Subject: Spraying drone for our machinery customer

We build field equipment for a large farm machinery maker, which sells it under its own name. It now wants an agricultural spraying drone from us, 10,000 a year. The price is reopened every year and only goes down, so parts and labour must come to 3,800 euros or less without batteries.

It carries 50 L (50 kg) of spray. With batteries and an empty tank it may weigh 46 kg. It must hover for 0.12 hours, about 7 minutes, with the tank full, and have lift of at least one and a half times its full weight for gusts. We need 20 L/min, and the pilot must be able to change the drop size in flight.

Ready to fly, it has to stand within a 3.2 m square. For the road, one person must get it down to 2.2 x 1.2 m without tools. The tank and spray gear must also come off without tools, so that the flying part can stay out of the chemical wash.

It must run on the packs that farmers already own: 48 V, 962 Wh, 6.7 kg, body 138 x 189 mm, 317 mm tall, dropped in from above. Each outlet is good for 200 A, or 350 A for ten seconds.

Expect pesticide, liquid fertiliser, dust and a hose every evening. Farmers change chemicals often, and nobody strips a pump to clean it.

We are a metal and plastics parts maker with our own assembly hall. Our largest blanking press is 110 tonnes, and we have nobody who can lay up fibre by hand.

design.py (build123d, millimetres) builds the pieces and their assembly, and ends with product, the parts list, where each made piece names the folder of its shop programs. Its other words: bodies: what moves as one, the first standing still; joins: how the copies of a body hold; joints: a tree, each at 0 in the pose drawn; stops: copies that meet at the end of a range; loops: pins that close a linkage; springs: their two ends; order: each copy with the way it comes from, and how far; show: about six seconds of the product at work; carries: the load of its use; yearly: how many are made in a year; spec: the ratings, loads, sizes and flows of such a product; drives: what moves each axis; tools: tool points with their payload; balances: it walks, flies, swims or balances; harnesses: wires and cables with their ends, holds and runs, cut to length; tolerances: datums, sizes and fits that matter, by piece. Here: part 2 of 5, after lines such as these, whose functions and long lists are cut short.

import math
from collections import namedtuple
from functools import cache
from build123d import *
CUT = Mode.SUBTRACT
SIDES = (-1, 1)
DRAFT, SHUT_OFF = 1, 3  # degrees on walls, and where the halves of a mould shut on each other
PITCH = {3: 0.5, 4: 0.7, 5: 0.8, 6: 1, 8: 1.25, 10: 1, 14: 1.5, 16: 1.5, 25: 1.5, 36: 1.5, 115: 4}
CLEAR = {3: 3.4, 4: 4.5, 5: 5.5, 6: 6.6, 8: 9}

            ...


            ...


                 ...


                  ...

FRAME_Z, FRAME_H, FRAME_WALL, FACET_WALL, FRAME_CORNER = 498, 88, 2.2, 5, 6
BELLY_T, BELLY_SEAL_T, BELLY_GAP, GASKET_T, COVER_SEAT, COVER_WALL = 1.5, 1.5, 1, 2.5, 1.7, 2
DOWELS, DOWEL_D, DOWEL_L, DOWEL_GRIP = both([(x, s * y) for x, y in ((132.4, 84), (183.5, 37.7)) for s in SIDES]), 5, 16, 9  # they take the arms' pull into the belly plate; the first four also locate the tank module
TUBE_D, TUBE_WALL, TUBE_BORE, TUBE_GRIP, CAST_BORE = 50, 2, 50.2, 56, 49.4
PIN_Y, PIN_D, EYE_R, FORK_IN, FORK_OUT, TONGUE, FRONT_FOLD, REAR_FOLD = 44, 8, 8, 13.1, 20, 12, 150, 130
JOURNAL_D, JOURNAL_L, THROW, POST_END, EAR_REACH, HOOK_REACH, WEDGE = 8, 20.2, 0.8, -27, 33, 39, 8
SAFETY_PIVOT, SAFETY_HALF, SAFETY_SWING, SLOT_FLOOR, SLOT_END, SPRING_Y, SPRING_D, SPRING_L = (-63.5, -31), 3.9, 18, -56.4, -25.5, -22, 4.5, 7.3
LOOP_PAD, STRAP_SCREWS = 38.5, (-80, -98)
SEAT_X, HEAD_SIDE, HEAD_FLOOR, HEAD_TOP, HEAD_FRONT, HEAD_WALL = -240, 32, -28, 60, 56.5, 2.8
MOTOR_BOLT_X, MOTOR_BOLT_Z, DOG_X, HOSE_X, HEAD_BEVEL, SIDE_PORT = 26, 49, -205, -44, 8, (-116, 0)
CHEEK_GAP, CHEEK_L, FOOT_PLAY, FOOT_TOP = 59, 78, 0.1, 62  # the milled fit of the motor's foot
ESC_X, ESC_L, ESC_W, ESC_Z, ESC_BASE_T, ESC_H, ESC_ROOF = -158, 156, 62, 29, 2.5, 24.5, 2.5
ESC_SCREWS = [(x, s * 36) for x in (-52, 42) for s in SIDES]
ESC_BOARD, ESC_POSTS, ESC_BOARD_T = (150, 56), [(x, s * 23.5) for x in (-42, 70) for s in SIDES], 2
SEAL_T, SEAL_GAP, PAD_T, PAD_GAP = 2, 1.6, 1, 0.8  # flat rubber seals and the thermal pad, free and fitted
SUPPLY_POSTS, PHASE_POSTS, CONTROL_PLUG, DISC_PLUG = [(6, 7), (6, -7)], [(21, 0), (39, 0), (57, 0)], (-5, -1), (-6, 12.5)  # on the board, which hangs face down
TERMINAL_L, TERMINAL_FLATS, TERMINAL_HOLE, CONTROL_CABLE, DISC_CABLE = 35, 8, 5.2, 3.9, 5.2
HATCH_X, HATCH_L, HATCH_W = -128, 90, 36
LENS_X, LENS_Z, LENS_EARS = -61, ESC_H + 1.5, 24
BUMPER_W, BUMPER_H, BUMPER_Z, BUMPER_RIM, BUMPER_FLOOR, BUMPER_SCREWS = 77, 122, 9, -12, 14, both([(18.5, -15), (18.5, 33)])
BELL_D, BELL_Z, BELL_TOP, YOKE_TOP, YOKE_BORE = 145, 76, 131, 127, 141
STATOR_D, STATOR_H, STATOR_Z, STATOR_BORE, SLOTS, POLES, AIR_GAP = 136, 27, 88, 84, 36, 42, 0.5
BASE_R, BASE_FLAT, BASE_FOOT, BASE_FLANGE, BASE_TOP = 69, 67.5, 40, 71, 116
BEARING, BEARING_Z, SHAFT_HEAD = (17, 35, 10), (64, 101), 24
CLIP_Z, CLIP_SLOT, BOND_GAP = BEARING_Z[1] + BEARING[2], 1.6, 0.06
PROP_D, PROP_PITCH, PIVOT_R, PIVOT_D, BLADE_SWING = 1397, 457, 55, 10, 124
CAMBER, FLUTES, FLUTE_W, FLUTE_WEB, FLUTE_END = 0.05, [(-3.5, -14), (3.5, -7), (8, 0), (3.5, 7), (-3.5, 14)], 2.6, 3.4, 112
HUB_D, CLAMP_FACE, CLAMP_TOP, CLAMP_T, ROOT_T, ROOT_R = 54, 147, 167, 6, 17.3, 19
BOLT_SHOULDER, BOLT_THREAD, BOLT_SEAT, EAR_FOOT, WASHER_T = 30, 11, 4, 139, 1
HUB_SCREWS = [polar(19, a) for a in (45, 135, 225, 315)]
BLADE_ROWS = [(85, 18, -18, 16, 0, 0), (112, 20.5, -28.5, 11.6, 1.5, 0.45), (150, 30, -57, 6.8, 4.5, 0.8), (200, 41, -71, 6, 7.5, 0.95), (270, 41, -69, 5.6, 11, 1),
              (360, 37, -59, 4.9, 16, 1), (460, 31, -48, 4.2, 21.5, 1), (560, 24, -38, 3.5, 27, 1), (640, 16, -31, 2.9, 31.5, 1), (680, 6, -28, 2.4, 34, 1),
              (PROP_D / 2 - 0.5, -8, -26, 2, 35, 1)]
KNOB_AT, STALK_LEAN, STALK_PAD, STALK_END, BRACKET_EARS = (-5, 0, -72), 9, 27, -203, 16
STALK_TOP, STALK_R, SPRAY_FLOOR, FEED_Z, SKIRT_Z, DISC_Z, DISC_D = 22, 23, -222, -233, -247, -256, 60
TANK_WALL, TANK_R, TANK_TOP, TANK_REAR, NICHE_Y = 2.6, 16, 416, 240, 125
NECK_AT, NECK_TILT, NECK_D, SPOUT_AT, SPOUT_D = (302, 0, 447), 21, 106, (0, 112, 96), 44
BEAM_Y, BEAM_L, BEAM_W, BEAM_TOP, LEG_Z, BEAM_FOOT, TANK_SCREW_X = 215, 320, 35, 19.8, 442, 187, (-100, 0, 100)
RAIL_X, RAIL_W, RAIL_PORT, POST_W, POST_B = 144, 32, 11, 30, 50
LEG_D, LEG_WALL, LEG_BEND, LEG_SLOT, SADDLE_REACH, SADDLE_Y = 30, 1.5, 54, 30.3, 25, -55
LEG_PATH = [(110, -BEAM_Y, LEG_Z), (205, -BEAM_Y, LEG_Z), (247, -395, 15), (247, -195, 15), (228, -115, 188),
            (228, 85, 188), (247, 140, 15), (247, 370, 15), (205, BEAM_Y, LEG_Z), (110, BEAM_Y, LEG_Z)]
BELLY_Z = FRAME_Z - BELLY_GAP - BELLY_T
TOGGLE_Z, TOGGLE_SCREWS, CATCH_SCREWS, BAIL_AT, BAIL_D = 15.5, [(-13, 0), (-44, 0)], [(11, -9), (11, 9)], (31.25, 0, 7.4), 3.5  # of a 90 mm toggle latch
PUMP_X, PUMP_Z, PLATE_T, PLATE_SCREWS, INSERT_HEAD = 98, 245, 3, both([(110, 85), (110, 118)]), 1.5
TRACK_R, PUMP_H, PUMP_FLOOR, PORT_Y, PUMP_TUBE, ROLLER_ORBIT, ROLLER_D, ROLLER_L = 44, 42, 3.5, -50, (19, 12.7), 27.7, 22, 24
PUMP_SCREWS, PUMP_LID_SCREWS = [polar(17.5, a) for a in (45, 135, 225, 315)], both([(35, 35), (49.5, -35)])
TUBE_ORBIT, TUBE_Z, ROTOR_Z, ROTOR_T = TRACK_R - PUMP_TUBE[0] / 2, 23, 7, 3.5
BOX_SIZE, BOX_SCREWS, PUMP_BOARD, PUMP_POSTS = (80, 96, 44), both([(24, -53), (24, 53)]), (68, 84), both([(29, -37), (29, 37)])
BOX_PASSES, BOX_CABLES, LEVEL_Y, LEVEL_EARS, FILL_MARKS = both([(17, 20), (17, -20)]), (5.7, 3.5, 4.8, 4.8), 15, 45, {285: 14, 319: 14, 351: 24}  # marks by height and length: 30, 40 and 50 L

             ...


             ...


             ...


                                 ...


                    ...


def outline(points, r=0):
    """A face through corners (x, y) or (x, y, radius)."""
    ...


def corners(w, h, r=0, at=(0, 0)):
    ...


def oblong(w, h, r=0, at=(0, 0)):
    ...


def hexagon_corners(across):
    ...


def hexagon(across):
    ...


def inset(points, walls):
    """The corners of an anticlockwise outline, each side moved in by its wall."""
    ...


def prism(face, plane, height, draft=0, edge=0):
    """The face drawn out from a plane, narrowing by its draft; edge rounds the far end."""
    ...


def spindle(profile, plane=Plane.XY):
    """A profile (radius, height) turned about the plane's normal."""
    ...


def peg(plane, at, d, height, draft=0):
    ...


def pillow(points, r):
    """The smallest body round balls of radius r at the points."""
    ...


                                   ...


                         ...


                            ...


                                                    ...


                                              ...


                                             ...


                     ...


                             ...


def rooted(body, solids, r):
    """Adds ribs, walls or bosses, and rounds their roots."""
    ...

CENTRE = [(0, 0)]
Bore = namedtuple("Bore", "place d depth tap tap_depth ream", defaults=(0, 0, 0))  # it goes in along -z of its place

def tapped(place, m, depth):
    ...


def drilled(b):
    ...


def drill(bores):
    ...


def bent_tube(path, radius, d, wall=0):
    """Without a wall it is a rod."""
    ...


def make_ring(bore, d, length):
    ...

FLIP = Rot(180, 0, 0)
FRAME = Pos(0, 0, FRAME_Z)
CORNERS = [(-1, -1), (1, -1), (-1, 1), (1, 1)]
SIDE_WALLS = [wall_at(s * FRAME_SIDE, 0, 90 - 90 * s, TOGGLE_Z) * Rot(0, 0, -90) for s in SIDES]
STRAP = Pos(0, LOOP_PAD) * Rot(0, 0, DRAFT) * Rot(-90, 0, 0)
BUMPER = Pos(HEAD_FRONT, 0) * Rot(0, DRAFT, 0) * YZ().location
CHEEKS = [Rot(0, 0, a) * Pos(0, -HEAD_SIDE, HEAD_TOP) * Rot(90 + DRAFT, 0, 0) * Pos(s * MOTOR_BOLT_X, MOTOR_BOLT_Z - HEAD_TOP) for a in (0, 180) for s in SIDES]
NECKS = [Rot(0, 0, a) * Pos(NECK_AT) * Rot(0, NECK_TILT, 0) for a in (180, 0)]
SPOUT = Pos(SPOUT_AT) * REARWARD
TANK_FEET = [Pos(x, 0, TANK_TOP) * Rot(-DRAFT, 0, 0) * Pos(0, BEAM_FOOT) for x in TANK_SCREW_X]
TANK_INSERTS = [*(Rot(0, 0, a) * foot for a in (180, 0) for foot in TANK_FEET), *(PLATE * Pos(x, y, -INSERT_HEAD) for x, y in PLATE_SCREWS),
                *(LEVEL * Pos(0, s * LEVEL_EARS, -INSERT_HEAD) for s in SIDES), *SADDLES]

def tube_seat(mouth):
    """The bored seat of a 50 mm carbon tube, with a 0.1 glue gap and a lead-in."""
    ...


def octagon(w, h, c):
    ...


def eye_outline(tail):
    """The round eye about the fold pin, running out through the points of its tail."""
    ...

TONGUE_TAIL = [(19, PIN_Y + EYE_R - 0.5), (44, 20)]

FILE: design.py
def make_safety_catch():
    """A rocker in the lever's coordinates: thumb pad, heel, and a hook with a lead-in that snaps under the jaw's tooth by 2.9 mm."""
    seat = SLOT_FLOOR - SPRING_L
    shape = [(-66.8, -14.5, 1), (-66.8, -33, 6), (-66, -47.5, 1.5), (-62.5, -48, 1), (-58.1, -42.3), (-62, -43.7), (-62, -41.5), (-58.6, -35), (-57, -28.2), (-55.6, SLOT_END),
             (seat, SLOT_END), (seat, -18.2), (-60.75, -16.5), (-61.5, -14.5)]
    with BuildPart() as catch:
        for s in SIDES:
            pad(outline(shape), XY(), s * SAFETY_HALF, 0.6)
            holes(XY(), [SAFETY_PIVOT], 3.2, s * SAFETY_HALF, -0.5)
            holes(XY(s * SAFETY_HALF), [(-59.5, -28), (-63.5, -27.4), (-62.8, -35), (-63.4, -38.4), (-64, -44.6), (-64, -16.6)], 2, -s * 3, DRAFT)
        bosses(YZ(seat - 1), [(SPRING_Y, 0)], 3.3, 2.5, 2)
    return catch.part


def make_safety_spring(): return make_ring(SPRING_D - 0.9, SPRING_D, SPRING_L)


STOP_NOSE = (-24, 7.5)


def make_strap_loop():
    """A frame on each rear hinge for the strap that holds the folded arms and blades. Its nose stops the tongue before the rear arm meets the folded front one."""
    shape, (heel, under) = [(-126, -22), (-112, -34), (-70, -34), (-70, 34), (-112, 34), (-126, 22)], STOP_NOSE
    folded = STRAP.inverse() * Pos(0, PIN_Y) * Rot(0, 0, REAR_FOLD) * Pos(0, -PIN_Y)
    with BuildPart() as loop:
        pad(outline(shape, 7), XY(), 14, DRAFT)
        pocket(outline(inset(shape, 3.8), 4), XY(14), -14, DRAFT)
        pad(oblong(34, 12, 2, (-88, 0)), XY(), 3, DRAFT)
        pad(oblong(3.5, 64, 0, (-89, 0)), XY(), 10, DRAFT)
        pad(oblong(50, 4.4, 0, (heel - 22.6, 0)), XY(), 14, DRAFT)
        pad(oblong(11.5, 20, 1, (heel + 5.75, 0)), XY(under), 5, DRAFT)
        add(folded * prism(eye_outline(TONGUE_TAIL), XY(-TONGUE), 2 * TONGUE), mode=CUT)
        holes(XY(), [(x, 0) for x in STRAP_SCREWS], CLEAR[4], 3)
    return loop.part


HEAD_PROFILE = [(-61, 0), (-59.5, HEAD_FLOOR, 4), (HEAD_FRONT + HEAD_FLOOR * tan(DRAFT), HEAD_FLOOR, 4), (HEAD_FRONT + 48 * tan(DRAFT), 48), (44, HEAD_TOP, 5), (16, HEAD_TOP, 5),
                (8, 49, 5), (-8, 49, 5), (-16, HEAD_TOP, 5), (-40, HEAD_TOP, 6), (-59.5, 31, 5)]
SEAT_MOUTH = YZ(SEAT_X).location * FLIP
DOG = Pos(DOG_X, 0, -31.5) * FLIP
SEAT_HOLES = [*(Bore(cheek, 8.4, 4) for cheek in CHEEKS), *(tapped(Pos(ESC_X + x, y, ESC_Z), 4, 9) for x, y in ESC_SCREWS), tapped(DOG, 5, 9),
              *(tapped(BUMPER * Pos(p), 3, 7) for p in BUMPER_SCREWS), Bore(BUMPER * Pos(0, BUMPER_Z), 22, 6),
              *(tapped(Pos(KNOB_AT[0] + s * BRACKET_EARS, 0, HEAD_FLOOR) * FLIP, 5, 10) for s in SIDES),
              Bore(Pos(KNOB_AT[0], 0, HEAD_FLOOR) * FLIP, 12, 4), Bore(Pos(HOSE_X, 0, HEAD_FLOOR) * FLIP, 20, 4)]


def head_section(wall=0):
    """The head seen along the arm: drafted cheeks, bevelled below the barrel's axis."""
    waist = HEAD_SIDE - HEAD_TOP * tan(DRAFT)
    half = [(waist - HEAD_BEVEL, HEAD_FLOOR), (waist, 0), (HEAD_SIDE + 10 * tan(DRAFT), HEAD_TOP + 10)]
    return prism(outline(inset(mirrored(half), wall), 4 - wall / 2), YZ(-70), 140)


def seat_rooms():
    with BuildPart() as head:
        pad(oblong(110.5, 2 * (HEAD_SIDE - HEAD_WALL), 5, (-1.75, 0)), XY(HEAD_TOP), HEAD_FLOOR - HEAD_TOP, DRAFT)
        add(head_section(2.5), mode=Mode.INTERSECT)
        pocket([oblong(2.6, 10, 1, (sx * MOTOR_BOLT_X, sy * 30.5)) for sx, sy in CORNERS], XY(BASE_FOOT + 0.5), HEAD_FLOOR - BASE_FOOT, -0.6)  # the motor's foot stands on these ribs
    return [head.part, prism(oblong(HATCH_L, HATCH_W, 5, (HATCH_X, 0)), XY(ESC_Z), -20, 2)]


def port_core(side):
    return peg(XZ(side * 42), SIDE_PORT, 10, side * 14.5, 2)


def seat_core():
    return spindle([(0, SEAT_X), (CAST_BORE / 2, SEAT_X), (24, SEAT_X + TUBE_GRIP), (23.4, SEAT_X + TUBE_GRIP), (22, -54), (0, -54)], YZ())


def make_motor_seat(machined=True):
    """A barrel on the tube with a hatch under the controller, and an open head whose cheeks take the motor."""
    with BuildPart() as seat:
        pad(outline(HEAD_PROFILE), XZ(-40), -80)
        add(head_section(), mode=Mode.INTERSECT)
        turned([(0, SEAT_X), (28.8, SEAT_X), (28.8, SEAT_X + 12, 1), (27.6, SEAT_X + 14, 1), (27.4, SEAT_X + TUBE_GRIP + 2), (26.2, SEAT_X + TUBE_GRIP + 12), (25, -58), (0, -58)], YZ())
        pad(oblong(HATCH_L + 6, HATCH_W + 6, 8, (HATCH_X, 0)), XY(), ESC_Z, DRAFT)
        for x, y in ESC_SCREWS:
            turned([(0, -4), (4.6, -4, 3.5), (4.8, 0), (4.2, ESC_Z), (0, ESC_Z)], Pos(ESC_X + x, y))
            pad(oblong(3.6, 22, 0, (ESC_X + x, 0.68 * y)), XY(), ESC_Z - 4.5, DRAFT)
        pad(oblong(3, 40, 1, (ESC_X - ESC_L / 2 + 2, 0)), XY(15), ESC_Z - 15, DRAFT)
        for s in SIDES:
            bosses(XZ(s * 42), [SIDE_PORT], 16, s * 20)
        bosses(DOG, CENTRE, 11, -7, -6)
        add([*seat_rooms(), seat_core(), *map(port_core, SIDES)], mode=CUT)
        bosses(XY(HEAD_FLOOR + 2), [(KNOB_AT[0] + s * BRACKET_EARS, 0) for s in SIDES], 11, 6, 5)
        if machined:
            tube_seat(SEAT_MOUTH)
            pocket(oblong(CHEEK_L, CHEEK_GAP, 6), XY(BASE_FOOT), HEAD_TOP)
            drill(SEAT_HOLES)
    return seat.part


def bumper_room():
    with BuildPart() as room:
        pad(outline(inset(octagon(BUMPER_W, BUMPER_H, 10), 2.2), 11), XY(BUMPER_RIM), 37.8, 3, edge=4.8)
        pocket(outline(inset(octagon(54, 92, 7), -2.2), 8), XY(28), BUMPER_FLOOR - 2.2 - 28, 8)
    return room.part


def make_tip_bumper():
    """The red cup over the arm's end, with a sunken face; z points outward."""
    posts = [(x, y - BUMPER_Z) for x, y in BUMPER_SCREWS]
    with BuildPart() as bumper:
        pad(outline(octagon(BUMPER_W, BUMPER_H, 10), 13), XY(BUMPER_RIM), 40, 3, edge=7)
        pocket(outline(octagon(54, 92, 7), 6), XY(28), BUMPER_FLOOR - 28, 8)
        add(bumper_room(), mode=CUT)
        bosses(XY(), posts, 7, BUMPER_FLOOR - 1, -DRAFT)
        holes(XY(), posts, CLEAR[3], BUMPER_FLOOR, -0.5)
        pocket(oblong(38, 36, 3), XY(BUMPER_FLOOR), -3, 2)
    return bumper.part


def make_tip_cover():
    """The ridged vent cover in the bumper's face."""
    with BuildPart() as cover:
        pad(outline(octagon(49, 87, 6), 5), XY(), 2, 2)
        rooted(cover, prisms(oblong(29, 80, 8), XY(2), 11, 25), 1)
        pocket(oblong(26.4, 77.4, 7), XY(), 11, 25, edge=1)
        holes(XY(), [(x, y - BUMPER_Z) for x, y in BUMPER_SCREWS], CLEAR[3], 2)
        holes(XY(), both([(17.5, 6.4 * (k - 2.5)) for k in range(6)]), 3.8, 2)
    return cover.part


def controller_ears(height):
    pad([oblong(13, 15, 5, (x, math.copysign(abs(y) - 1.5, y))) for x, y in ESC_SCREWS], XY(), height, 3)


TERMINALS = [(x, -y) for x, y in SUPPLY_POSTS + PHASE_POSTS]
CABLE_PORTS = [((x, -y), d) for (x, y), d in ((CONTROL_PLUG, CONTROL_CABLE), (DISC_PLUG, DISC_CABLE))]
CONTROLLER_SEAL = corners(ESC_L + 2, ESC_W + 1.6, 7)


def make_controller_base():
    """The controller's floor. Its hexagon holes take the torque of the terminal screws; the case stops on its bosses and squeezes the seal by a fifth."""
    with BuildPart() as base:
        pad(oblong(ESC_L + 2, ESC_W + 2, 7), XY(), ESC_BASE_T, 2)
        controller_ears(ESC_BASE_T)
        pad([oblong(ESC_L - 12, 2, 0.9, (0, s * (ESC_W / 2 - 1.4))) for s in SIDES], XY(), -4, 2)
        bosses(XY(ESC_BASE_T), ESC_SCREWS, 8, SEAL_GAP, 2)
        pocket([Pos(at) * hexagon(TERMINAL_FLATS + 0.3) for at in TERMINALS], XY(), ESC_BASE_T)
        punch([*((at, CLEAR[4]) for at in ESC_SCREWS), *((at, 2 * d) for at, d in CABLE_PORTS)], ESC_BASE_T + SEAL_GAP)
    return base.part


def terminal_windows():
    return [[(x + dx, y + dy) for dx, dy in hexagon_corners(TERMINAL_FLATS - 0.4)] for x, y in TERMINALS]


def make_controller_seal():
    """A silicone sheet under the case's rim, stretched over the terminal posts and the cables."""
    with BuildPart() as seal:
        pad(outline(CONTROLLER_SEAL), XY(), SEAL_T)
        pocket([outline(window) for window in terminal_windows()], XY(), SEAL_T)
        punch(gripping(CABLE_PORTS), SEAL_T)
    return seal.part


ESC_BOARD_Z = ESC_H - ESC_ROOF - PAD_GAP
CASE_HOLES = [*(tapped(Pos(x, y, ESC_BOARD_Z) * FLIP, 3, 5) for x, y in ESC_POSTS), *(tapped(Pos(LENS_X, s * LENS_EARS, LENS_Z), 3, 5) for s in SIDES)]


def make_controller_case(machined=True):
    """A finned die-cast cap; the board lies against its roof on a thermal pad."""
    with BuildPart() as case:
        pad(oblong(ESC_L, ESC_W, 6), XY(), ESC_H, 1.5, edge=2)
        pad(oblong(ESC_L + 2, ESC_W + 2, 7), XY(), 7, 1.5)
        controller_ears(4)
        pocket(oblong(ESC_L - 3.6, ESC_W - 3.6, 4.2), XY(), ESC_H - ESC_ROOF, 2, edge=0.9)
        pad([oblong(112, 2.4, 1.1, (16, y)) for y in range(-15, 16, 6)], XY(ESC_H), 4.5, 5)
        bosses(XY(ESC_H - 0.5), ESC_POSTS, 7.5, 5.2, 5)
        bosses(XY(ESC_BOARD_Z), ESC_POSTS, 6, PAD_GAP + 0.2, -10)
        holes(XY(4), ESC_SCREWS, 5, -4, 3)
        pad(oblong(28, 56, 5, (LENS_X, 0)), XY(ESC_H), LENS_Z - ESC_H, 3)
        pocket(oblong(14, 28, 3, (LENS_X, 0)), XY(LENS_Z), ESC_H - ESC_ROOF - LENS_Z, 5)
        if machined:
            drill(CASE_HOLES)
    return case.part


THERMAL_PAD = corners(104, 52, 2, (14, 0))


def make_thermal_pad():
    with BuildPart() as sheet:
        pad(outline(THERMAL_PAD), XY(), PAD_T)
    return sheet.part


def make_arm_light():
    with BuildPart() as lens:
        pad(oblong(28, 56, 5), XY(), 2.5, 2)
        pad(oblong(26, 40, 6), XY(2.5), 5.5, 12, edge=3)
        pocket(oblong(22.6, 36.6, 4.5), XY(), 6, 12, edge=1.2)
        holes(XY(), [(0, s * LENS_EARS) for s in SIDES], CLEAR[3], 2.5)
    return lens.part


# ---------------------------------------------------------------- lift motor and propeller

def sector(r0, r1, middle, half, r):
    """A vent between two radii."""
    return outline([polar(r0 / cos(half), middle - half), polar(r1, middle - half), (*polar(r1 / cos(half), middle), r1 / 2), polar(r1, middle + half), polar(r0 / cos(half), middle + half)], r)


BASE_HOLES = [tapped(cheek * Pos(0, 0, 0.5 - HEAD_WALL), 8, 12) for cheek in CHEEKS]


def make_motor_base(machined=True):
    """A foot between the seat's cheeks, a vented flange, the stator's ring and the bearing tube."""
    seat, bore, top = STATOR_BORE / 2, BEARING[1] / 2, BASE_FLANGE + 2.5
    with BuildPart() as base:
        pad(oblong(67, CHEEK_GAP + 1.6, 3), XY(BASE_FLANGE), BASE_FOOT - 0.5 - BASE_FLANGE, DRAFT)
        pocket(outline(mirrored([(17, -27.2), (19, -21.8), (30.6, -21.8), (30.6, 21.8), (19, 21.8), (17, 27.2)]), 2), XY(BASE_FOOT - 0.5), BASE_FLANGE - BASE_FOOT + 0.5, 1.5)
        turned([(0, BEARING_Z[0] - 3), (20.6, BEARING_Z[0] - 3), (21, BASE_FLANGE), (BASE_R, BASE_FLANGE), (BASE_R - 0.2, top), (seat + 2.8, top, 1), (seat + 2.4, STATOR_Z), (seat + 0.8, STATOR_Z),
                (seat + 0.35, 110), (seat - 2, 110), (seat - 2.7, top, 1), (22, top, 1), (21, BASE_TOP), (0, BASE_TOP)])
        pocket(oblong(40, 10, 0, (0, BASE_FLAT + 5)), XY(BASE_FLANGE), 3)
        pocket([sector(46.5, 62, a, 19, 3) for a in range(0, 360, 60)], XY(top), -2.5, 5)
        pad([Rot(0, 0, a) * oblong(22, 2.8, 0, (30.5, 0)) for a in range(30, 360, 60)], XY(top), 24, 1.2)
        turned([(0, BASE_TOP), (bore - 0.3, BASE_TOP), (bore - 1.1, BEARING_Z[0]), (15, BEARING_Z[0]), (14.8, BEARING_Z[0] - 3), (0, BEARING_Z[0] - 3)], mode=CUT)
        if machined:
            turned([(0, BASE_TOP), (bore + 0.5, BASE_TOP), (bore, BASE_TOP - 0.5), (bore, BEARING_Z[0]), (0, BEARING_Z[0])], mode=CUT)  # H7 seat of two 6003 bearings
            holes(XY(CLIP_Z), CENTRE, INTERNAL_CIRCLIP_GROOVE, CLIP_SLOT)  # DIN 472 groove
            add(Pos(0, 0, STATOR_Z) * make_ring(STATOR_BORE - BOND_GAP, 100, 30), mode=CUT)
            pocket(oblong(80, 80), XY(BASE_FOOT), -1)
            pocket([oblong(80, 4, 0, (0, s * (CHEEK_GAP - FOOT_PLAY + 4) / 2)) for s in SIDES], XY(BASE_FOOT), FOOT_TOP - BASE_FOOT)
            drill(BASE_HOLES)
    return base.part


CAP_HOLES = [tapped(Pos(x, y, BELL_TOP), 5, 12) for x, y in HUB_SCREWS]
CAP_SPIGOT = YOKE_TOP - 4


def make_bell_cap(machined=True):
    """The spoked top of the bell: the magnet ring is bonded on its spigot, the blade clamp screwed to its hub."""
    r, spigot, under = BELL_D / 2, YOKE_BORE / 2, BELL_TOP - 2.5
    with BuildPart() as cap:
        turned([(8.1, BELL_TOP), (r - 0.07, BELL_TOP, 1), (r, YOKE_TOP), (spigot + 0.5, YOKE_TOP), (spigot + 0.3, CAP_SPIGOT), (spigot - 2, CAP_SPIGOT), (spigot - 2.4, under, 1),
                (12, under, 1), (11, CLIP_Z - 0.4), (7.6, CLIP_Z - 0.4)])
        pocket([sector(34, 61, a + 22.5, 14, 3) for a in range(0, 360, 45)], XY(BELL_TOP), -2.5, 5)
        pad([Rot(0, 0, a) * oblong(59, 3, 0, (39.5, 0)) for a in range(0, 360, 45)], XY(under), -4.5, 4)
        bosses(XY(under), HUB_SCREWS, 10.5, -7.5, 3)
        if machined:
            holes(XY(BELL_TOP), CENTRE, BEARING[0], -30)
            holes(XY(CLIP_Z), CENTRE, 30, -2)
            add(Pos(0, 0, YOKE_TOP - 10) * make_ring(YOKE_BORE - BOND_GAP, 150, 10), mode=CUT)
            drill(CAP_HOLES)
    return cap.part


SHAFT_D, SHAFT_END, SHAFT_STEP, SHAFT_TOP, SHAFT_THREAD, SHAFT_KEY = BEARING[0] - 0.01, 42, BEARING_Z[0] + 0.7, BELL_TOP + 8, 14, 8
SHAFT_WASHER = (14.1, 22, 2.5)
SHAFT_HOLES = [Bore(Pos(0, 0, SHAFT_TOP), SHAFT_KEY, 68), Bore(Pos(0, 0, SHAFT_END) * FLIP, 5, 30)]


def make_motor_shaft():
    """A hollow shaft; a hexagon key in its head holds it while the nut is tightened."""
    r, m = SHAFT_D / 2, SHAFT_THREAD / 2
    with BuildPart() as shaft:
        turned([(0, SHAFT_END), (m - 1, SHAFT_END), (m, SHAFT_END + 1), (m, SHAFT_STEP), (r - 0.5, SHAFT_STEP), (r, SHAFT_STEP + 0.5), (r, BELL_TOP),
                (SHAFT_HEAD / 2 - 0.02, BELL_TOP), (SHAFT_HEAD / 2 - 0.02, SHAFT_TOP), (0, SHAFT_TOP)])
        drill(SHAFT_HOLES)
        pocket(hexagon(SHAFT_KEY + 0.1), XY(SHAFT_TOP), -SHAFT_KEY)
    return shaft.part


SPACER_L, PRELOAD = BEARING_Z[1] - BEARING_Z[0] - BEARING[2], 0.1  # the shorter inner spacer lets the nut take up the bearings' axial play
INNER_SPACER, OUTER_SPACER = (18, 22), (31, 34.8)


def make_inner_spacer(): return make_ring(*INNER_SPACER, SPACER_L - PRELOAD)
def make_outer_spacer(): return make_ring(*OUTER_SPACER, SPACER_L)


FORGE_STOCK, LOWER_PARTING, UPPER_PARTING = 1, 142, CLAMP_TOP + 3
PIVOTS = both([(PIVOT_R, 0)])
CLAMP_PLAN = [(PIVOT_R + 17, -16, 14), (PIVOT_R + 17, 16, 14), (0, 24, 40), (-PIVOT_R - 17, 16, 14), (-PIVOT_R - 17, -16, 14), (0, -24, 40)]


def make_lower_clamp(machined=True):
    """A forged barrel with two ears; its bore pilots on the shaft's head."""
    with BuildPart() as clamp:
        pad(outline(CLAMP_PLAN), XY(LOWER_PARTING), CLAMP_FACE + FORGE_STOCK - LOWER_PARTING, 5, edge=1.5)
        pad(outline(CLAMP_PLAN), XY(LOWER_PARTING), EAR_FOOT - LOWER_PARTING, 5, edge=2)
        turned([(0, BELL_TOP - FORGE_STOCK), (HUB_D / 2 - 0.7, BELL_TOP - FORGE_STOCK, 2), (HUB_D / 2, LOWER_PARTING), (HUB_D / 2 - 1.4, CLAMP_TOP + FORGE_STOCK, 2), (0, CLAMP_TOP + FORGE_STOCK)])
        if machined:
            holes(XY(BELL_TOP), CENTRE, 60, -2)
            holes(XY(CLAMP_TOP), CENTRE, 60, 2)
            for s in SIDES:
                pocket(oblong(50, 60, 0, (s * PIVOT_R, 0)), XY(CLAMP_FACE), 2)
            holes(XY(BELL_TOP), CENTRE, SHAFT_HEAD, 40)
            holes(XY(BELL_TOP), HUB_SCREWS, CLEAR[5], 40)
            holes(XY(BELL_TOP), PIVOTS, 8.2, 40)
            holes(XY(CLAMP_FACE), PIVOTS, PIVOT_D, -BOLT_SEAT)  # a lock nut draws the bolt's shoulder down on this floor; a spring washer sets the blade's friction
    return clamp.part


def make_upper_clamp(machined=True):
    """A forged strap with a low dome."""
    top = CLAMP_TOP + CLAMP_T
    with BuildPart() as clamp:
        for s in SIDES:
            pad(outline(CLAMP_PLAN), XY(UPPER_PARTING), s * (CLAMP_T / 2 + FORGE_STOCK), 5, edge=1.5)
        turned([(0, CLAMP_TOP - FORGE_STOCK), (HUB_D / 2 - 0.8, CLAMP_TOP - FORGE_STOCK, 1.5), (HUB_D / 2 - 0.5, UPPER_PARTING), (HUB_D / 2 - 1, top + 3, 3), (10, top + 9, 25), (0, top + 9)])
        if machined:
            holes(XY(CLAMP_TOP), CENTRE, 160, -2)
            for s in SIDES:
                pocket(oblong(50, 60, 0, (s * PIVOT_R, 0)), XY(top), 2)
            holes(XY(CLAMP_TOP), HUB_SCREWS, CLEAR[5], 20)
            holes(XY(top), HUB_SCREWS, 10, 20)
            holes(XY(CLAMP_TOP), PIVOTS, PIVOT_D + 0.03, 20)
    return clamp.part


def blade_point(hand, row, u, side, up=0):
    """The point at a share u of a row's chord: side 1 on the back, -1 on the face, 0 on the camber line."""
    r, lead, trail, thick, rise, share = row
    y = lead + (trail - lead) * u
    z = rise + share * (y * PROP_PITCH / (2 * math.pi * r) + 4 * CAMBER * (lead - trail) * (u * (1 - u) - 0.2))
    if side:
        z += side * (1 + (thick - 1) * 2.6 * math.sqrt(u) * (1 - u)) / 2
    return Vector(r - PIVOT_R, hand * y, z + up)


def blade_curve(points, stations):
    return Edge.make_spline(points, parameters=[math.sqrt(u + 0.02) for u in stations])


def aerofoil(hand, row):
    """A cambered section with a land at each edge."""
    stations = (0, 0.04, 0.14, 0.33, 0.55, 0.8, 1)
    lead, trail = (blade_point(hand, row, u, 0) for u in (0, 1))
    back, face = ([blade_point(hand, row, u, side) + Vector(0, hand * (u - 0.5) / 2) for u in stations] for side in (1, -1))
    return Wire([Edge.make_line(lead, back[0]), blade_curve(back, stations), Edge.make_line(back[-1], trail),
                 Edge.make_line(trail, face[-1]), blade_curve(face, stations), Edge.make_line(face[0], lead)])


def blade_body(hand):
    return Solid.make_loft([aerofoil(hand, row) for row in BLADE_ROWS])


def blade_flutes(hand):
    """Slots from both faces of root and neck, which leave a web on the camber line. They run with the pull and fade out."""
    stations, sections = (0.02, 0.25, 0.5, 0.75, 0.98), []
    for row in BLADE_ROWS[:5]:
        back, face = ([blade_point(hand, row, u, 0, s * FLUTE_WEB / 2) for u in stations] for s in (1, -1))
        sections.append(Wire([blade_curve(back, stations), Edge.make_line(back[-1], face[-1]), blade_curve(face, stations), Edge.make_line(face[0], back[0])]))
    with BuildPart() as flutes:
        for s in SIDES:
            pad([oblong(FLUTE_END - x, FLUTE_W, 1.2, ((FLUTE_END + x) / 2, hand * y)) for x, y in FLUTES], XY(), s * 20, -1)
        add(Solid.make_loft(sections), mode=CUT)
        pocket(oblong(2 * (BLADE_ROWS[0][0] - PIVOT_R), 2 * ROOT_R), XY(-FLUTE_WEB / 2), FLUTE_WEB)
    return flutes.part


def make_blade(hand):
    """A one-piece 55 x 18 inch folding blade, pivot at the origin; hand 1 turns anticlockwise. A pair lifts 250 N at 1,730 rpm and 15 N m, and 440 N at 2,300 rpm."""
    with BuildPart() as blade:
        add(blade_body(hand))
        for s in SIDES:
            pad(outline([(-ROOT_R, -ROOT_R, ROOT_R - 0.5), (30.8, -ROOT_R, 0.6), (30.8, ROOT_R, 0.6), (-ROOT_R, ROOT_R, ROOT_R - 0.5)]), XY(), s * ROOT_T / 2, 1.5)
            pocket([sector(9, 15.7, a, 18.5, 1) for a in (133, 180, 227)] + [oblong(3.4, 2.2, 1, (-0.8, e * 9.9)) for e in SIDES], XY(s * ROOT_T / 2), s * (FLUTE_WEB - ROOT_T) / 2, 1.5)
            holes(XY(), CENTRE, PIVOT_D + 0.2, s * ROOT_T / 2, -0.5)
        add(blade_flutes(hand), mode=CUT)  # the flutes keep the neck free of voids
    return blade.part


def make_blade_ccw(): return make_blade(1)
def make_blade_cw(): return make_blade(-1)


# ---------------------------------------------------------------- atomisers

BRACKET_TOP, CHEEK_T, KNOB_Y = HEAD_FLOOR - KNOB_AT[2], 3.5, STALK_PAD + 10
BRACKET_HOLES = [((0, 0), 12), *((at, 5.7) for at in both([(BRACKET_EARS, 0)]))]
BRACKET_CHEEK = [(-25, BRACKET_TOP, 0), (-28, -5, 20), (-18, -50, 12), (18, -50, 12), (28, -5, 20), (25, BRACKET_TOP, 0)]


def make_stalk_bracket():
    """A shelf under the motor seat with a ribbed cheek, against which the knob clamps the stalk."""
    with BuildPart() as bracket:
        pad(outline(BRACKET_CHEEK), XZ(STALK_PAD), STALK_PAD - KNOB_Y + 0.5, DRAFT)
        pocket(outline([(x, y, 9 if y < 0 else 2) for x, y in inset(BRACKET_CHEEK, 3)]), XZ(KNOB_Y), KNOB_Y - STALK_PAD - CHEEK_T, DRAFT, edge=1.5)
        rooted(bracket, [peg(XZ(STALK_PAD), (0, 0), 13, STALK_PAD - KNOB_Y, DRAFT)], 1.5)
        pad(oblong(50, 20, 0, (0, BRACKET_TOP - 8)), XZ(STALK_PAD), 44, DRAFT)
        pocket(oblong(43, 24, 2, (0, BRACKET_TOP - 15.4)), XZ(STALK_PAD - 44), -44, 0.6, edge=1.4)
        pocket(oblong(80, 100), XY(BRACKET_TOP), 5)
        holes(XZ(KNOB_Y), CENTRE, 6.8, 10, 0.6)
        for at, d in BRACKET_HOLES:
            holes(XY(BRACKET_TOP), [at], d, -5, DRAFT)
    return bracket.part


def make_stalk_knob():
    """A dished knob with a finger bar; the head of an M6 bolt is pressed into its hexagon."""
    with BuildPart() as knob:
        turned([(0, 0), (25, 0), (24.8, 11, 1), (0, 11)])
        with BuildSketch(mode=Mode.PRIVATE) as dishes:
            Circle(22)
            Circle(8.1, mode=CUT)
            Rectangle(46, 3.1, mode=CUT)
            fillet(dishes.vertices(), 2)
        pocket(list(dishes.faces()), XY(11), -8, DRAFT, edge=1.5)
        pocket(hexagon(10.08), XY(11), -8, 0.6)
        holes(XY(), CENTRE, 6.2, 3)
    return knob.part


STALK_WAIST = -106
STALK_SCREWS = [Rot(0, 0, a) * Pos(0, -23, STALK_END + 6) * Rot(90, 0, 0) for a in (0, 180)]
STALK_HOLES = [Bore(place, CLEAR[3], 4) for place in STALK_SCREWS]


def stalk_rooms():
    return [spindle([(0, STALK_TOP), (17.5, STALK_TOP), (16.4, -69, 20), (12.6, -87, 20), (12.3, STALK_WAIST), (0, STALK_WAIST)]),
            spindle([(0, STALK_WAIST), (12.3, STALK_WAIST), (12.6, -125, 60), (20.5, -182, 20), (20.75, STALK_END), (0, STALK_END)])]


def make_stalk(machined=True):
    with BuildPart() as stalk:
        turned([(0, STALK_TOP), (20, STALK_TOP), (19, -70, 20), (15, -88, 20), (15, -125, 60), (STALK_R, -182, 20), (STALK_R, STALK_END), (0, STALK_END)])
        for s in SIDES:
            pad(oblong(4, 66, 1.5, (0, -148)), XZ(), s * 20.5, DRAFT)
        bosses(XZ(STALK_PAD), CENTRE, 26, 16, -DRAFT)
        add(peg(XZ(STALK_PAD), (0, 0), 21, 6.5, DRAFT) - peg(XZ(STALK_PAD), (0, 0), 13, 6.5, -DRAFT), mode=CUT)
        add(stalk_rooms(), mode=CUT)
        holes(XZ(STALK_PAD), CENTRE, 7, 12)  # for an M6 heat-set insert
        if machined:
            drill(STALK_HOLES)
    return stalk.part


FEED = Pos(-25, 0, FEED_Z) * Rot(0, -90, 0)
SPRAY_SCREWS = [(0, s * 8) for s in SIDES]
SPRAY_FLOOR_HOLES = [((0, 0), 8), *((at, CLEAR[3]) for at in SPRAY_SCREWS)]
SPRAY_HOLES = [tapped(FEED, 10, 15), *(Bore(place * Pos(0, 0, -2), 4, 5.5) for place in STALK_SCREWS)]


def housing_rooms():
    cup = spindle([(0, STALK_END + 12), (18.2, STALK_END + 12), (17.9, SPRAY_FLOOR), (0, SPRAY_FLOOR)])
    pads = prisms([oblong(8, 5, 0.8, (0, s * 18.7)) for s in SIDES], XY(SPRAY_FLOOR - 1), 34, 0.6)  # they hold two M3 heat-set inserts
    return [cup.cut(*pads), peg(XY(SKIRT_Z), (0, 0), 27, SPRAY_FLOOR - 3 - SKIRT_Z, DRAFT), peg(FEED, (0, 0), 8.2, -10, DRAFT)]


def make_atomiser_housing(machined=True):
    """The motor's cup; under its floor a chamber round the shaft leads the liquid on to the disc."""
    with BuildPart() as housing:
        turned([(0, STALK_END + 12), (20.4, STALK_END + 12), (20.6, STALK_END), (STALK_R, STALK_END), (STALK_R, SPRAY_FLOOR - 3, 2), (16, SPRAY_FLOOR - 3.3, 1), (16, SKIRT_Z), (0, SKIRT_Z)])
        bosses(FEED, CENTRE, 15, -14)
        for s in SIDES:
            pocket(oblong(6, 20, 2, (0, STALK_END - 11)), XZ(s * STALK_R), s * 1.8, 5)
        add([*housing_rooms(), *(peg(XY(SPRAY_FLOOR), at, d, -3) for at, d in SPRAY_FLOOR_HOLES)], mode=CUT)
        if machined:
            drill(SPRAY_HOLES)
    return housing.part


def flatted(d, across):
    """The section of a shaft with a flat."""
    with BuildSketch() as section:
        Circle(d / 2)
        with Locations((across, 0)):
            Rectangle(d, d, mode=CUT)
    return section.face()


def make_spray_disc():
    """A flat disc whose ribs lead the liquid to the rim."""
    r = DISC_D / 2
    with BuildPart() as disc:
        turned([(0, 0), (r, 0), (r - 0.1, 2), (5.2, 2.5, 1), (5, 12), (0, 12)])
        add([prism(Rot(0, 0, a) * oblong(12, 1.4, 0, (r - 6.5, 0)), XY(1.5), 4, 2) for a in range(0, 360, 15)])
        pocket(flatted(5.16, 4.66), XY(12), -8, 0.6)
        holes(XY(), CENTRE, 3.3, 4, DRAFT)
    return disc.part


# ---------------------------------------------------------------- tank

LEG_RECESS = [(194, 213, 440), (400, 213, 440), (214, 265, 280), (400, 265, 280), (186, 300, 440), (400, 300, 440)]
CARRIER_LEDGE = both([(180, -240, 393), (190, -300, 390), (200, -236, 450), (220, -300, 450)])
PUMP_NICHE = both([(134, NICHE_Y + 14, 290), (140, 300, 295), (134, NICHE_Y + 14, 100), (140, 300, 100)])


def blend(body, solid, r, mode=Mode.ADD):
    """Adds or cuts a solid and rounds the seam."""
    before = body.part.solid()
    after = (before.cut(solid) if mode == CUT else before.fuse(solid)).solid()
    add(after.fillet(r, new_edges(before, solid, combined=after)) if r else after, mode=Mode.REPLACE)


def stub(place, d, length, wall):
    """A neck that ends at a place; inside, the melt rounds its corner."""
    return spindle([(0, -wall), (d / 2 - wall, -wall, wall), (d / 2 - wall, -length), (0, -length)], place)

def tank_body(wall=0):
    """The tank's outside, or with a wall its inside: bevelled shoulders, a funnel bottom with a keel and a sump, and two necks."""
    r, top, rear = TANK_R - wall, TANK_TOP - TANK_R / cos(DRAFT), TANK_REAR - TANK_R
    roof = lambda x, y: (x, y, top - abs(y) * tan(DRAFT))
    with BuildPart() as body:
        add(pillow(both([roof(260, 0), roof(255, -228), roof(255, rear), (319, 0, 358), (314, -238, 353), (314, rear, 353), (285, -242, 375), (290, -242, 300),
                         (319, 0, 246), (314, -226, 249), (314, rear, 251), (100, -90, 146), (100, 90, 146), (102, 0, 144)]), r))
        blend(body, pillow(CARRIER_LEDGE, 12 + wall), 8 - wall, CUT)
        for sx, sy in CORNERS:
            blend(body, pillow([(sx * x, sy * y, z) for x, y, z in LEG_RECESS], 18 + wall), wall, CUT)
        for at in both([(LEG_PATH[4][0] + 50, LEG_PATH[4][2])]):  # ledges that rest on the legs' arches
            front, back = (prism(oblong(100 + LEG_D + 2 * wall, LEG_D + 2 * wall, LEG_D / 2 + wall, at), XZ(), s * 260, -DRAFT) for s in SIDES)
            blend(body, front.fuse(back), wall, CUT)
        blend(body, pillow(both([(48, -228, 262), (42, -190, 180), (42, -60, 128), (54, -60, 270)]), r + 12), 20 + wall)
        blend(body, pillow(both([(79, 0, 200), (76, -74, 198), (76, 74, 198), (77, 0, 116), (73, -66, 119), (73, 66, 119), (30, 0, 98), (28, -60, 101), (28, 60, 101)]), r + 12), 16 + wall)
        blend(body, Pos(0, 0, 80) * Rot(90, 0, 0) * Rot(0, 0, 90) * Solid.make_sphere(38 - wall), 10 + wall)
        blend(body, stub(SPOUT, SPOUT_D, 55, wall), 3 + wall)
        blend(body, pillow(PUMP_NICHE, 14 + wall), 8 - wall, CUT)
        for neck in NECKS:
            blend(body, stub(neck, NECK_D, 108, wall), 10 + wall)
        if not wall:
            pad([oblong(length, 3, 1, (-168, z)) for z, length in FILL_MARKS.items()], XZ(TANK_REAR), -0.7, 10)
    return body.part


TANK_HOLES = [*(Bore(place, 9, 5) for place in TANK_INSERTS), Bore(SPOUT, 25, 4)]
NECK_MOUTH, NECK_THREAD, RING_H, RING_THREAD = 86, 115, 18, (1.5, 12.5)


def neck_mouth(neck):
    """The mouth is routed upright through the slanted end of the neck."""
    return peg(Pos(neck.position) * Pos(0, 0, 30), (0, 0), NECK_MOUTH, -60) & peg(neck * Pos(0, 0, 1), (0, 0), NECK_D, -6)


def make_tank():
    with BuildPart() as tank:
        add(tank_body())
        add(tank_body(TANK_WALL), mode=CUT)
        add([*(neck_mouth(neck) for neck in NECKS), *map(drilled, TANK_HOLES)], mode=CUT)
    return tank.part


CAP_RIM, CAP_THREAD_END, CAP_ROOF, CAP_BORE = RING_THREAD[0], RING_THREAD[1] + 1, RING_H + SEAL_GAP, NECK_THREAD - PITCH[NECK_THREAD]


def make_filler_cap(machined=True):
    """A screw cap with a breather; z = 0 is the neck's end."""
    r = NECK_THREAD / 2 + 2
    with BuildPart() as cap:
        turned([(0, CAP_ROOF), (CAP_BORE / 2, CAP_ROOF), (CAP_BORE / 2 + 0.17, CAP_RIM), (r + 3, CAP_RIM), (r + 2.97, CAP_RIM + 2), (r + 0.2, CAP_RIM + 2), (r - 0.2, CAP_ROOF + 2.5, 2), (0, CAP_ROOF + 2.5)])
        pad([Rot(0, 0, a) * oblong(3.6, 2.4, 0.8, (r + 0.9, 0)) for a in range(0, 360, 30)], XY(CAP_RIM + 2), 16, DRAFT)
        holes(XY(CAP_ROOF), CENTRE, 8, 2.5)
        if machined:
            holes(XY(CAP_RIM), CENTRE, NECK_THREAD, CAP_THREAD_END - CAP_RIM)
    return cap.part


FILLER_SEAL, SPOUT_BARB, TAIL_D, TAIL_L, SPOUT_THREAD, SPOUT_L = (99, CAP_BORE + 0.4), 9, 10.6, 34, 36, 18


def make_filler_seal(): return make_ring(*FILLER_SEAL, SEAL_T)


OUTLET_BORE, OUTLET_TAP, CAP_SKIRT, OUTLET_ROOF = SPOUT_THREAD - PITCH[SPOUT_THREAD], 13.5, 14, SEAL_GAP + 2.5
GATE_FLAT = 16


def make_tail_plate():
    """A hose tail for each pump; the union nut squeezes it onto the strainer's flange."""
    with BuildPart() as plate:
        bosses(XY(SEAL_GAP), CENTRE, OUTLET_BORE - 0.6, OUTLET_ROOF - SEAL_GAP, DRAFT)
        pocket(oblong(20, 4, 0, (0, GATE_FLAT + 2)), XY(OUTLET_ROOF), SEAL_GAP - OUTLET_ROOF, DRAFT)  # the gate's stub stands on this flat, clear of the nut
        bosses(XY(OUTLET_ROOF), both([(SPOUT_BARB, 0)]), TAIL_D + 0.4, TAIL_L - OUTLET_ROOF, 0.6)
        holes(XY(SEAL_GAP), both([(SPOUT_BARB, 0)]), 8.2, TAIL_L, 0.6)
    return plate.part


def make_outlet_cap(machined=True):
    """A union nut: it frees the tail plate and the strainer with the hoses on."""
    r = OUTLET_BORE / 2
    with BuildPart() as cap:
        turned([(15, OUTLET_ROOF), (r - 0.3, OUTLET_ROOF), (r - 0.1, -CAP_SKIRT), (r + 3.6, -CAP_SKIRT), (r + 3.4, OUTLET_ROOF + 3, 2), (15, OUTLET_ROOF + 3)])
        pad([Rot(0, 0, a) * oblong(6, 3, 0.6, (r + 4, 0)) for a in range(0, 360, 45)], XY(-CAP_SKIRT), 18, DRAFT)
        if machined:
            holes(XY(OUTLET_ROOF), CENTRE, OUTLET_BORE, -20)
            holes(XY(-CAP_SKIRT), CENTRE, SPOUT_THREAD, OUTLET_TAP)
    return cap.part


# ---------------------------------------------------------------- carrier and legs

def beam_section():
    """Outline and voids about the legs' axis, +x outward; the foot lies on the tank's inserts."""
    half, slot = BEAM_W / 2, LEG_SLOT
    sole = lambda x, up=0: (x, TANK_TOP + (INSERT_HEAD + up) / cos(DRAFT) - (BEAM_Y + x) * tan(DRAFT) - LEG_Z, 0.5)
    return [sole(-38), sole(half), (half, BEAM_TOP, 6), (-half, BEAM_TOP, 6), sole(-half, 3), sole(-38, 3)], [corners(slot, slot, 6), corners(BEAM_W - 4, 8.6, 1, (0, -21.5))]


BEAM = Pos(0, BEAM_Y, LEG_Z)
LEG_BOLTS = [s * RAIL_X + e * RAIL_PORT for s in SIDES for e in SIDES]
LEG_SLEEVE, SLEEVE_HOLE = (5.3, 8, 33), 8.1  # each bolt clamps the beam's inner wall through a sleeve, which pins the leg
BEAM_HOLES = [*(Bore(Pos(x, BEAM_W / 2) * Rot(-90, 0, 0), d, depth) for x in LEG_BOLTS for d, depth in ((SLEEVE_HOLE, 4), (CLEAR[5], BEAM_W + 1))), tapped(Pos(0, 0, BEAM_TOP), 6, 7),
              *(Bore(BEAM.inverse() * foot * Pos(0, 0, INSERT_HEAD + 3), CLEAR[6], 4) for foot in TANK_FEET)]


def make_cross_beam():
    edge, voids = beam_section()
    with BuildPart() as beam:
        pad(outline(edge), YZ(-BEAM_L / 2), BEAM_L)
        for void in voids:
            pocket(outline(void), YZ(-BEAM_L / 2), BEAM_L)
        drill(BEAM_HOLES)
    return beam.part


RAIL_L, RAIL_TOP, RAIL_FOOT = 2 * BEAM_Y - BEAM_W, BELLY_Z - LEG_Z, -18
POST_SCREWS = (-16, 16)
RAIL_HOLES = [*(tapped(Rot(0, 0, a) * YZ(RAIL_L / 2).location * Pos(s * RAIL_PORT, 0), 5, 12) for a in (0, 180) for s in SIDES),
              *(Bore(Pos(y, RAIL_X - x, RAIL_TOP), DOWEL_D + 0.5, 3) for x, y in DOWELS[1:4:2]), *(tapped(XZ(-RAIL_W / 2).location * Pos(x, 0), 5, 12) for x in POST_SCREWS)]


def rail_section():
    """A tall box with a bead in each wall for the end screws."""
    inner = RAIL_W / 2 - 1.4
    void = mirrored([(inner, RAIL_FOOT + 1.4, 1), (inner, -5, 1), (RAIL_PORT - 4.2, -4, 3), (RAIL_PORT - 4.2, 4, 3), (inner, 5, 1), (inner, RAIL_TOP - 2.2, 1)])
    return corners(RAIL_W, RAIL_TOP - RAIL_FOOT, 2, (0, (RAIL_TOP + RAIL_FOOT) / 2)), [void]


def make_side_rail():
    edge, voids = rail_section()
    with BuildPart() as rail:
        pad(outline(edge), YZ(-RAIL_L / 2), RAIL_L)
        pocket(outline(voids[0]), YZ(-RAIL_L / 2), RAIL_L)
        drill(RAIL_HOLES)
    return rail.part


POST_Z, POST_L = 428, 58
CATCH = Pos(POST_W / 2, 0, point(FRAME * SIDE_WALLS[1], *BAIL_AT)[2] + BAIL_D / 2 - POST_Z) * Rot(0, 90, 0)
POST_SEATS = [YZ(POST_W / 2).location * Pos(y, LEG_Z - POST_Z) for y in POST_SCREWS]
POST_HOLES = [Bore(seat, d, depth) for seat in POST_SEATS for d, depth in ((11, 3), (5.1, POST_W + 1))]
POST_HOLES += [Bore(CATCH * Pos(p), CLEAR[4], 3) for p in CATCH_SCREWS]


def make_latch_post():
    with BuildPart() as post:
        pad(oblong(POST_W, POST_B, 3), XY(), POST_L)
        pocket(oblong(POST_W - 4, POST_B - 4, 1), XY(), POST_L)
        drill(POST_HOLES)
    return post.part


def leg_path(side): return [(side * x, y, z) for x, y, z in LEG_PATH]
def leg_holes(side): return [Bore(Pos(x, s * (BEAM_Y + LEG_D / 2), LEG_Z) * Rot(-90 * s, 0, 0), SLEEVE_HOLE, LEG_D + 1) for x in LEG_BOLTS if x * side > 0 for s in SIDES]


def make_leg(side):
    """One tube bent to a W: two feet, and an arch under the tank."""
    with BuildPart() as leg:
        add(bent_tube(leg_path(side), LEG_BEND, LEG_D, LEG_WALL))
        drill(leg_holes(side))
    return leg.part


def make_left_leg(): return make_leg(-1)
def make_right_leg(): return make_leg(1)


# ---------------------------------------------------------------- pumps

PLATE_EDGE = [(x, y, 8) for x, y in mirrored([(45, -64), (55, -42), (132, -42), (132, 130), (92, 130), (80, 64)])]
PLATE_HOLES = [*((p, CLEAR[6]) for p in PLATE_SCREWS), *((p, 12) for p in BOX_PASSES), *(((s * PUMP_X, 0), 20.2) for s in SIDES),
               *(((s * PUMP_X + x, y), CLEAR[4]) for s in SIDES for x, y in PUMP_SCREWS)]
PLATE_THREADS = [tapped(Pos(x, y, PLATE_T), 3, 4) for x, y in BOX_SCREWS]


def make_pump_plate():
    with BuildPart() as plate:
        pad(outline(PLATE_EDGE), XY(), PLATE_T)
        punch(PLATE_HOLES, PLATE_T)
        drill(PLATE_THREADS)
    return plate.part


def pump_plan(grow):
    r = TRACK_R + grow
    return outline(mirrored([(r, PORT_Y - grow, 0.8 + grow), (r, r, r)]))


def pump_room(grow):
    """The track, with a bay for the tube's clip beside each port."""
    r = TRACK_R + grow
    return outline(mirrored([(r + 1, PORT_Y - grow, 2.3), (r + 1, PORT_Y + 10.5, 3), (r, PORT_Y + 13, 3), (r, r, r)]))


def port_slots():
    foot = 7 * tan(45 - SHUT_OFF / 2)
    side = [(foot, TUBE_Z - 7, 6.9), (foot + (PUMP_H - TUBE_Z + 8) * tan(SHUT_OFF), PUMP_H + 1)]
    return [prism(Pos(s * TUBE_ORBIT, 0) * outline(mirrored(side)), XZ(PORT_Y + 1), 10) for s in SIDES]


def make_pump_housing():
    """The rollers squeeze the tube's two walls against the curved track by 16%: 21 mL a turn, 11 L/min."""
    spread = (PUMP_H - TUBE_Z) * tan(0.6)
    with BuildPart() as housing:
        pad(pump_plan(spread + 3.5), XY(PUMP_H), -PUMP_H, 0.6)
        rooted(housing, [peg(XY(PUMP_H), at, 7.5, -PUMP_H, 0.6) for at in PUMP_LID_SCREWS], 1)
        pocket(pump_room(spread), XY(PUMP_H), PUMP_FLOOR - PUMP_H, 0.6, edge=PUMP_FLOOR / 2)
        add(port_slots(), mode=CUT)
        holes(XY(PUMP_H), PUMP_LID_SCREWS, 2.45, -12, 0.5)
        holes(XY(), PUMP_LID_SCREWS, 4, PUMP_H - 14, 0.6)
        holes(XY(PUMP_FLOOR), PUMP_SCREWS, 4.6, -PUMP_FLOOR, DRAFT)
        holes(XY(PUMP_FLOOR), CENTRE, 14, -PUMP_FLOOR, DRAFT)
    return housing.part


def make_pump_lid():
    with BuildPart() as lid:
        pad(pump_plan(3.7), XY(), 2.5, 2)
        bosses(XY(), PUMP_LID_SCREWS, 8.5, 2.5, 2)
        for s in SIDES:  # tabs hold the fittings in their slots
            pad(oblong(13, 2.4, 0, (s * TUBE_ORBIT, PORT_Y - 1.9)), XY(), TUBE_Z + 7 - PUMP_H, DRAFT)
        turned([(4.7, 0), (4.8, -2.8), (6.4, -2.8), (6.5, 0)])  # thrust ring over the rotor's hub
        holes(XY(), PUMP_LID_SCREWS, 3.2, 2.5)
    return lid.part


ROLLERS, PIN_FLOOR = [polar(ROLLER_ORBIT, a) for a in (0, 120, 240)], 1


def make_pump_rotor():
    """One of two like halves that shut the roller pins in; the hub slips on the shaft's flat, and the lid keeps it there."""
    with BuildPart() as rotor:
        pad(outline([polar(ROLLER_ORBIT + 15, a) for a in (0, 120, 240)], 7.5), XY(), ROTOR_T, DRAFT)
        bosses(XY(), CENTRE, 15, TUBE_Z - ROTOR_Z, DRAFT)
        bosses(XY(), ROLLERS, 8.2, TUBE_Z - ROLLER_L / 2 - ROTOR_Z, DRAFT)
        pocket(flatted(8.4, 7.4), XY(TUBE_Z - ROTOR_Z), ROTOR_Z - TUBE_Z, 0.6)
        holes(XY(PIN_FLOOR), ROLLERS, 5.94, 5)
        holes(XY(), ROLLERS, 4, PIN_FLOOR)
    return rotor.part


ROLLER_BEARING = (6, 13, 5)


def make_pump_roller():
    seat, width = ROLLER_BEARING[1] / 2, ROLLER_BEARING[2]
    with BuildPart() as roller:
        turned([(seat + 0.03, 0), (ROLLER_D / 2 - 0.2, 0, 1.6), (ROLLER_D / 2, ROLLER_L / 2), (ROLLER_D / 2 - 0.2, ROLLER_L, 1.6), (seat + 0.03, ROLLER_L), (seat - 0.03, ROLLER_L - width),
                (seat - 0.7, ROLLER_L - width), (seat - 0.8, ROLLER_L / 2), (seat - 0.7, width), (seat - 0.03, width)])
    return roller.part


BOX_POST_Z, BOX_SEAL = BOX_SIZE[2] - 10, corners(BOX_SIZE[0] + 2, BOX_SIZE[1] + 24, 7)
BOX_SEAL_HOLES = [*gripping(zip(BOX_PASSES, BOX_CABLES)), *((at, 8) for at in BOX_SCREWS)]


def make_box_seal():
    """A rubber sheet under the pump box, stretched over its four cables."""
    with BuildPart() as seal:
        pad(outline(BOX_SEAL), XY(), SEAL_T)
        punch(BOX_SEAL_HOLES, SEAL_T)
    return seal.part


def make_pump_box():
    """The lid over the pump board, which hangs on posts from its roof."""
    w, l, h = BOX_SIZE
    with BuildPart() as box:
        pad(oblong(w, l, 6), XY(), h, DRAFT, edge=3)
        for at in BOX_SCREWS:
            pad(oblong(11, 13, 4, at), XY(), 2.5, 2)
        pocket(oblong(w - 4, l - 4, 4), XY(), h - 2, DRAFT, edge=1)
        bosses(XY(BOX_POST_Z), PUMP_POSTS, 6, 8.5, -DRAFT)
        holes(XY(BOX_POST_Z), PUMP_POSTS, 2.4, 8.5, 0.5)
        bosses(XY(), BOX_SCREWS, 7, -SEAL_GAP, 2)
        holes(XY(2.5), BOX_SCREWS, CLEAR[3], -2.5 - SEAL_GAP)
    return box.part


# ---------------------------------------------------------------- bought: standard parts

SCREW_HEADS = {"ISO4762": {3: (5.5, 3, 2.5), 4: (7, 4, 3), 5: (8.5, 5, 4), 6: (10, 6, 5)},
               "ISO7380": {3: (5.7, 1.65, 2), 4: (7.6, 2.2, 2.5), 5: (9.5, 2.75, 3), 6: (10.5, 3.3, 4), 8: (14, 4.4, 5)},
               "TAPPING": {2.9: (5.5, 2.4, 2), 3.5: (6.6, 2.9, 2.5)}, "ISO4017": {6: (10, 4, 0)}}  # across, high, key
NUTS = {"ISO10511 M4": (4, 7, 3.2, 5), "ISO7040 M6": (6, 10, 5.2, 7), "ISO10511 M14x1.5": (14, 21, 12.8, 17), "thin M8": (8, 13, 4.4, 6.4), "ISO4035 M16x1.5": (16, 24, 8, 8)}


def make_set_screw(m, length):
    with BuildPart() as screw:
        turned([(0, -length), (0.38 * m, -length), (m / 2, 0.12 * m - length), (m / 2, 0), (0, 0)])
        pocket(hexagon(m / 2), XY(), -0.6 * m)
    return screw.part


@cache
def make_screw(spec):
    standard, size = spec.split()
    m, length = map(float, size.lstrip("M").split("x"))
    if standard == "ISO4026":
        return make_set_screw(m, length)
    d, high, key = SCREW_HEADS[standard][m]
    head = {"ISO4762": [(d / 2, 0.9 * high), (0.45 * d, high)], "ISO7380": [(d / 2, 0.15 * high), (0.42 * d, 0.6 * high, 0.3 * d), (0.24 * d, high)],
            "TAPPING": [(d / 2, 0.58 * high), (0.33 * d, high)], "ISO4017": [(0.4 * d, high)]}[standard]
    tip = [(0.1 * m, -length), (m / 2, 0.8 * m - length)] if standard == "TAPPING" else [(0.4 * m, -length), (m / 2, 0.1 * m - length)]
    with BuildPart() as screw:
        turned([(0, -length), *tip, (m / 2, 0), (head[0][0], 0), *head, (0, high)])
        if key:
            pocket(hexagon(key), XY(high), -0.55 * high)
        else:
            pad(hexagon(d), XY(), high)
    return screw.part


@cache
def make_nut(spec):
    m, across, flats, high = NUTS[spec]
    with BuildPart() as nut:
        pad(hexagon(across), XY(), flats)
        turned([(0, 0), (across / 2 - 0.05, 0), (0.6 * across, 0.08 * across), (0.6 * across, flats - 0.08 * across), (across / 2 - 0.05, flats), (0, flats)], mode=Mode.INTERSECT)
        bosses(XY(), CENTRE, 0.9 * across, high)
        holes(XY(), CENTRE, m, high)
    return nut.part


def make_shoulder_screw(d, length, m, thread, head, high):
    """The shoulder's end is at z = 0."""
    with BuildPart() as screw:
        turned([(0, -thread), (m / 2 - 0.5, -thread), (m / 2, 0.5 - thread), (m / 2, 0), (d / 2 - 0.01, 0), (d / 2 - 0.01, length),
                (head / 2, length), (head / 2, length + high, 0.8), (0, length + high)])
        pocket(hexagon(d / 2), XY(length + high), -0.55 * high)
    return screw.part


STUD_L = 27


def make_eccentric_stud():
    """The journal stands on z = 0, and the shank is off its axis."""
    with BuildPart() as stud:
        turned([(0, 0), (JOURNAL_D / 2 - 0.01, 0), (JOURNAL_D / 2 - 0.01, JOURNAL_L), (6, JOURNAL_L), (6, JOURNAL_L + 4, 0.8), (0, JOURNAL_L + 4)])
        turned([(0, -STUD_L), (2.5, -STUD_L), (3, 0.5 - STUD_L), (3, 0), (0, 0)], Pos(THROW, 0))
        pocket(hexagon(5), XY(JOURNAL_L + 4), -3)
    return stud.part


def make_spring_washer():
    """It presses the blade's root between its friction washers."""
    with BuildPart() as washer:
        pad(outline([(-12, 1.1), (-12, 0.6), (0, -0.02, 40), (12, 0.6), (12, 1.1), (0, 0.48, 40)]), XZ(12), 24)
        add(make_ring(10.5, 20, 2), mode=Mode.INTERSECT)
    return washer.part


def make_terminal_post():
    """Its pin is soldered in the board."""
    with BuildPart() as post:
        pad(hexagon(TERMINAL_FLATS), XY(), TERMINAL_L)
        bosses(XY(), CENTRE, TERMINAL_HOLE - 0.2, 0.2 - ESC_BOARD_T)
        holes(XY(TERMINAL_L), CENTRE, 5, -10)
    return post.part


def make_hollow(profile, bore):
    """A round part with a plain bore; the profile runs up its outside."""
    with BuildPart() as part:
        turned([(bore / 2, profile[0][1]), *profile, (bore / 2, profile[-1][1])])
    return part.part


def make_o_ring(bore, cord):
    with BuildPart() as ring:
        Torus((bore + cord) / 2, cord / 2)
    return ring.part


def make_pin(d, length): return make_hollow([(0.4 * d, 0), (d / 2, 0.1 * d), (d / 2, length - 0.1 * d), (0.4 * d, length)], 0)
def make_blank_plug(): return make_hollow([(4.5, -1.5), (4.5, 0), (DISC_CABLE / 2, 0), (DISC_CABLE / 2, SEAL_T), (3.2, SEAL_T), (2, SEAL_T + 2)], 0)
def make_bush(): return make_hollow([(4.7, -9), (5, -8.4), (5, 0), (6.5, 0), (6.5, 1)], PIN_D + 0.04)
def make_grommet(wall, r, bore): return make_hollow([(r - 0.2, -wall - 2), (r + 1, -wall), (r, -wall), (r, 0), (r + 2, 0), (r + 2, 2, 1)], bore)
def make_coax_grommet(): return make_hollow([(2.8, -FACET_WALL - 2), (3.6, -FACET_WALL), (3, -FACET_WALL), (3, 0), (4.5, 0), (4.5, 1.5, 0.7)], 1.4)
def make_vent(): return make_hollow([(8.5, -5, 2), (8.5, 0), (6.1, 0), (6.1, BELLY_T), (6.6, BELLY_T), (5.8, 5)], 9.4)
def make_breather(): return make_hollow([(3.6, -9), (4.6, -2.5), (4, -2.5), (4, 0), (6.5, 0), (6.5, 1.5, 1)], 6)
def make_spout(): return make_hollow([(21, -SPOUT_L), (21, 3 - SPOUT_L), (SPOUT_THREAD / 2, 3 - SPOUT_L), (SPOUT_THREAD / 2, -3), (17, -3), (17, 0)], 25)
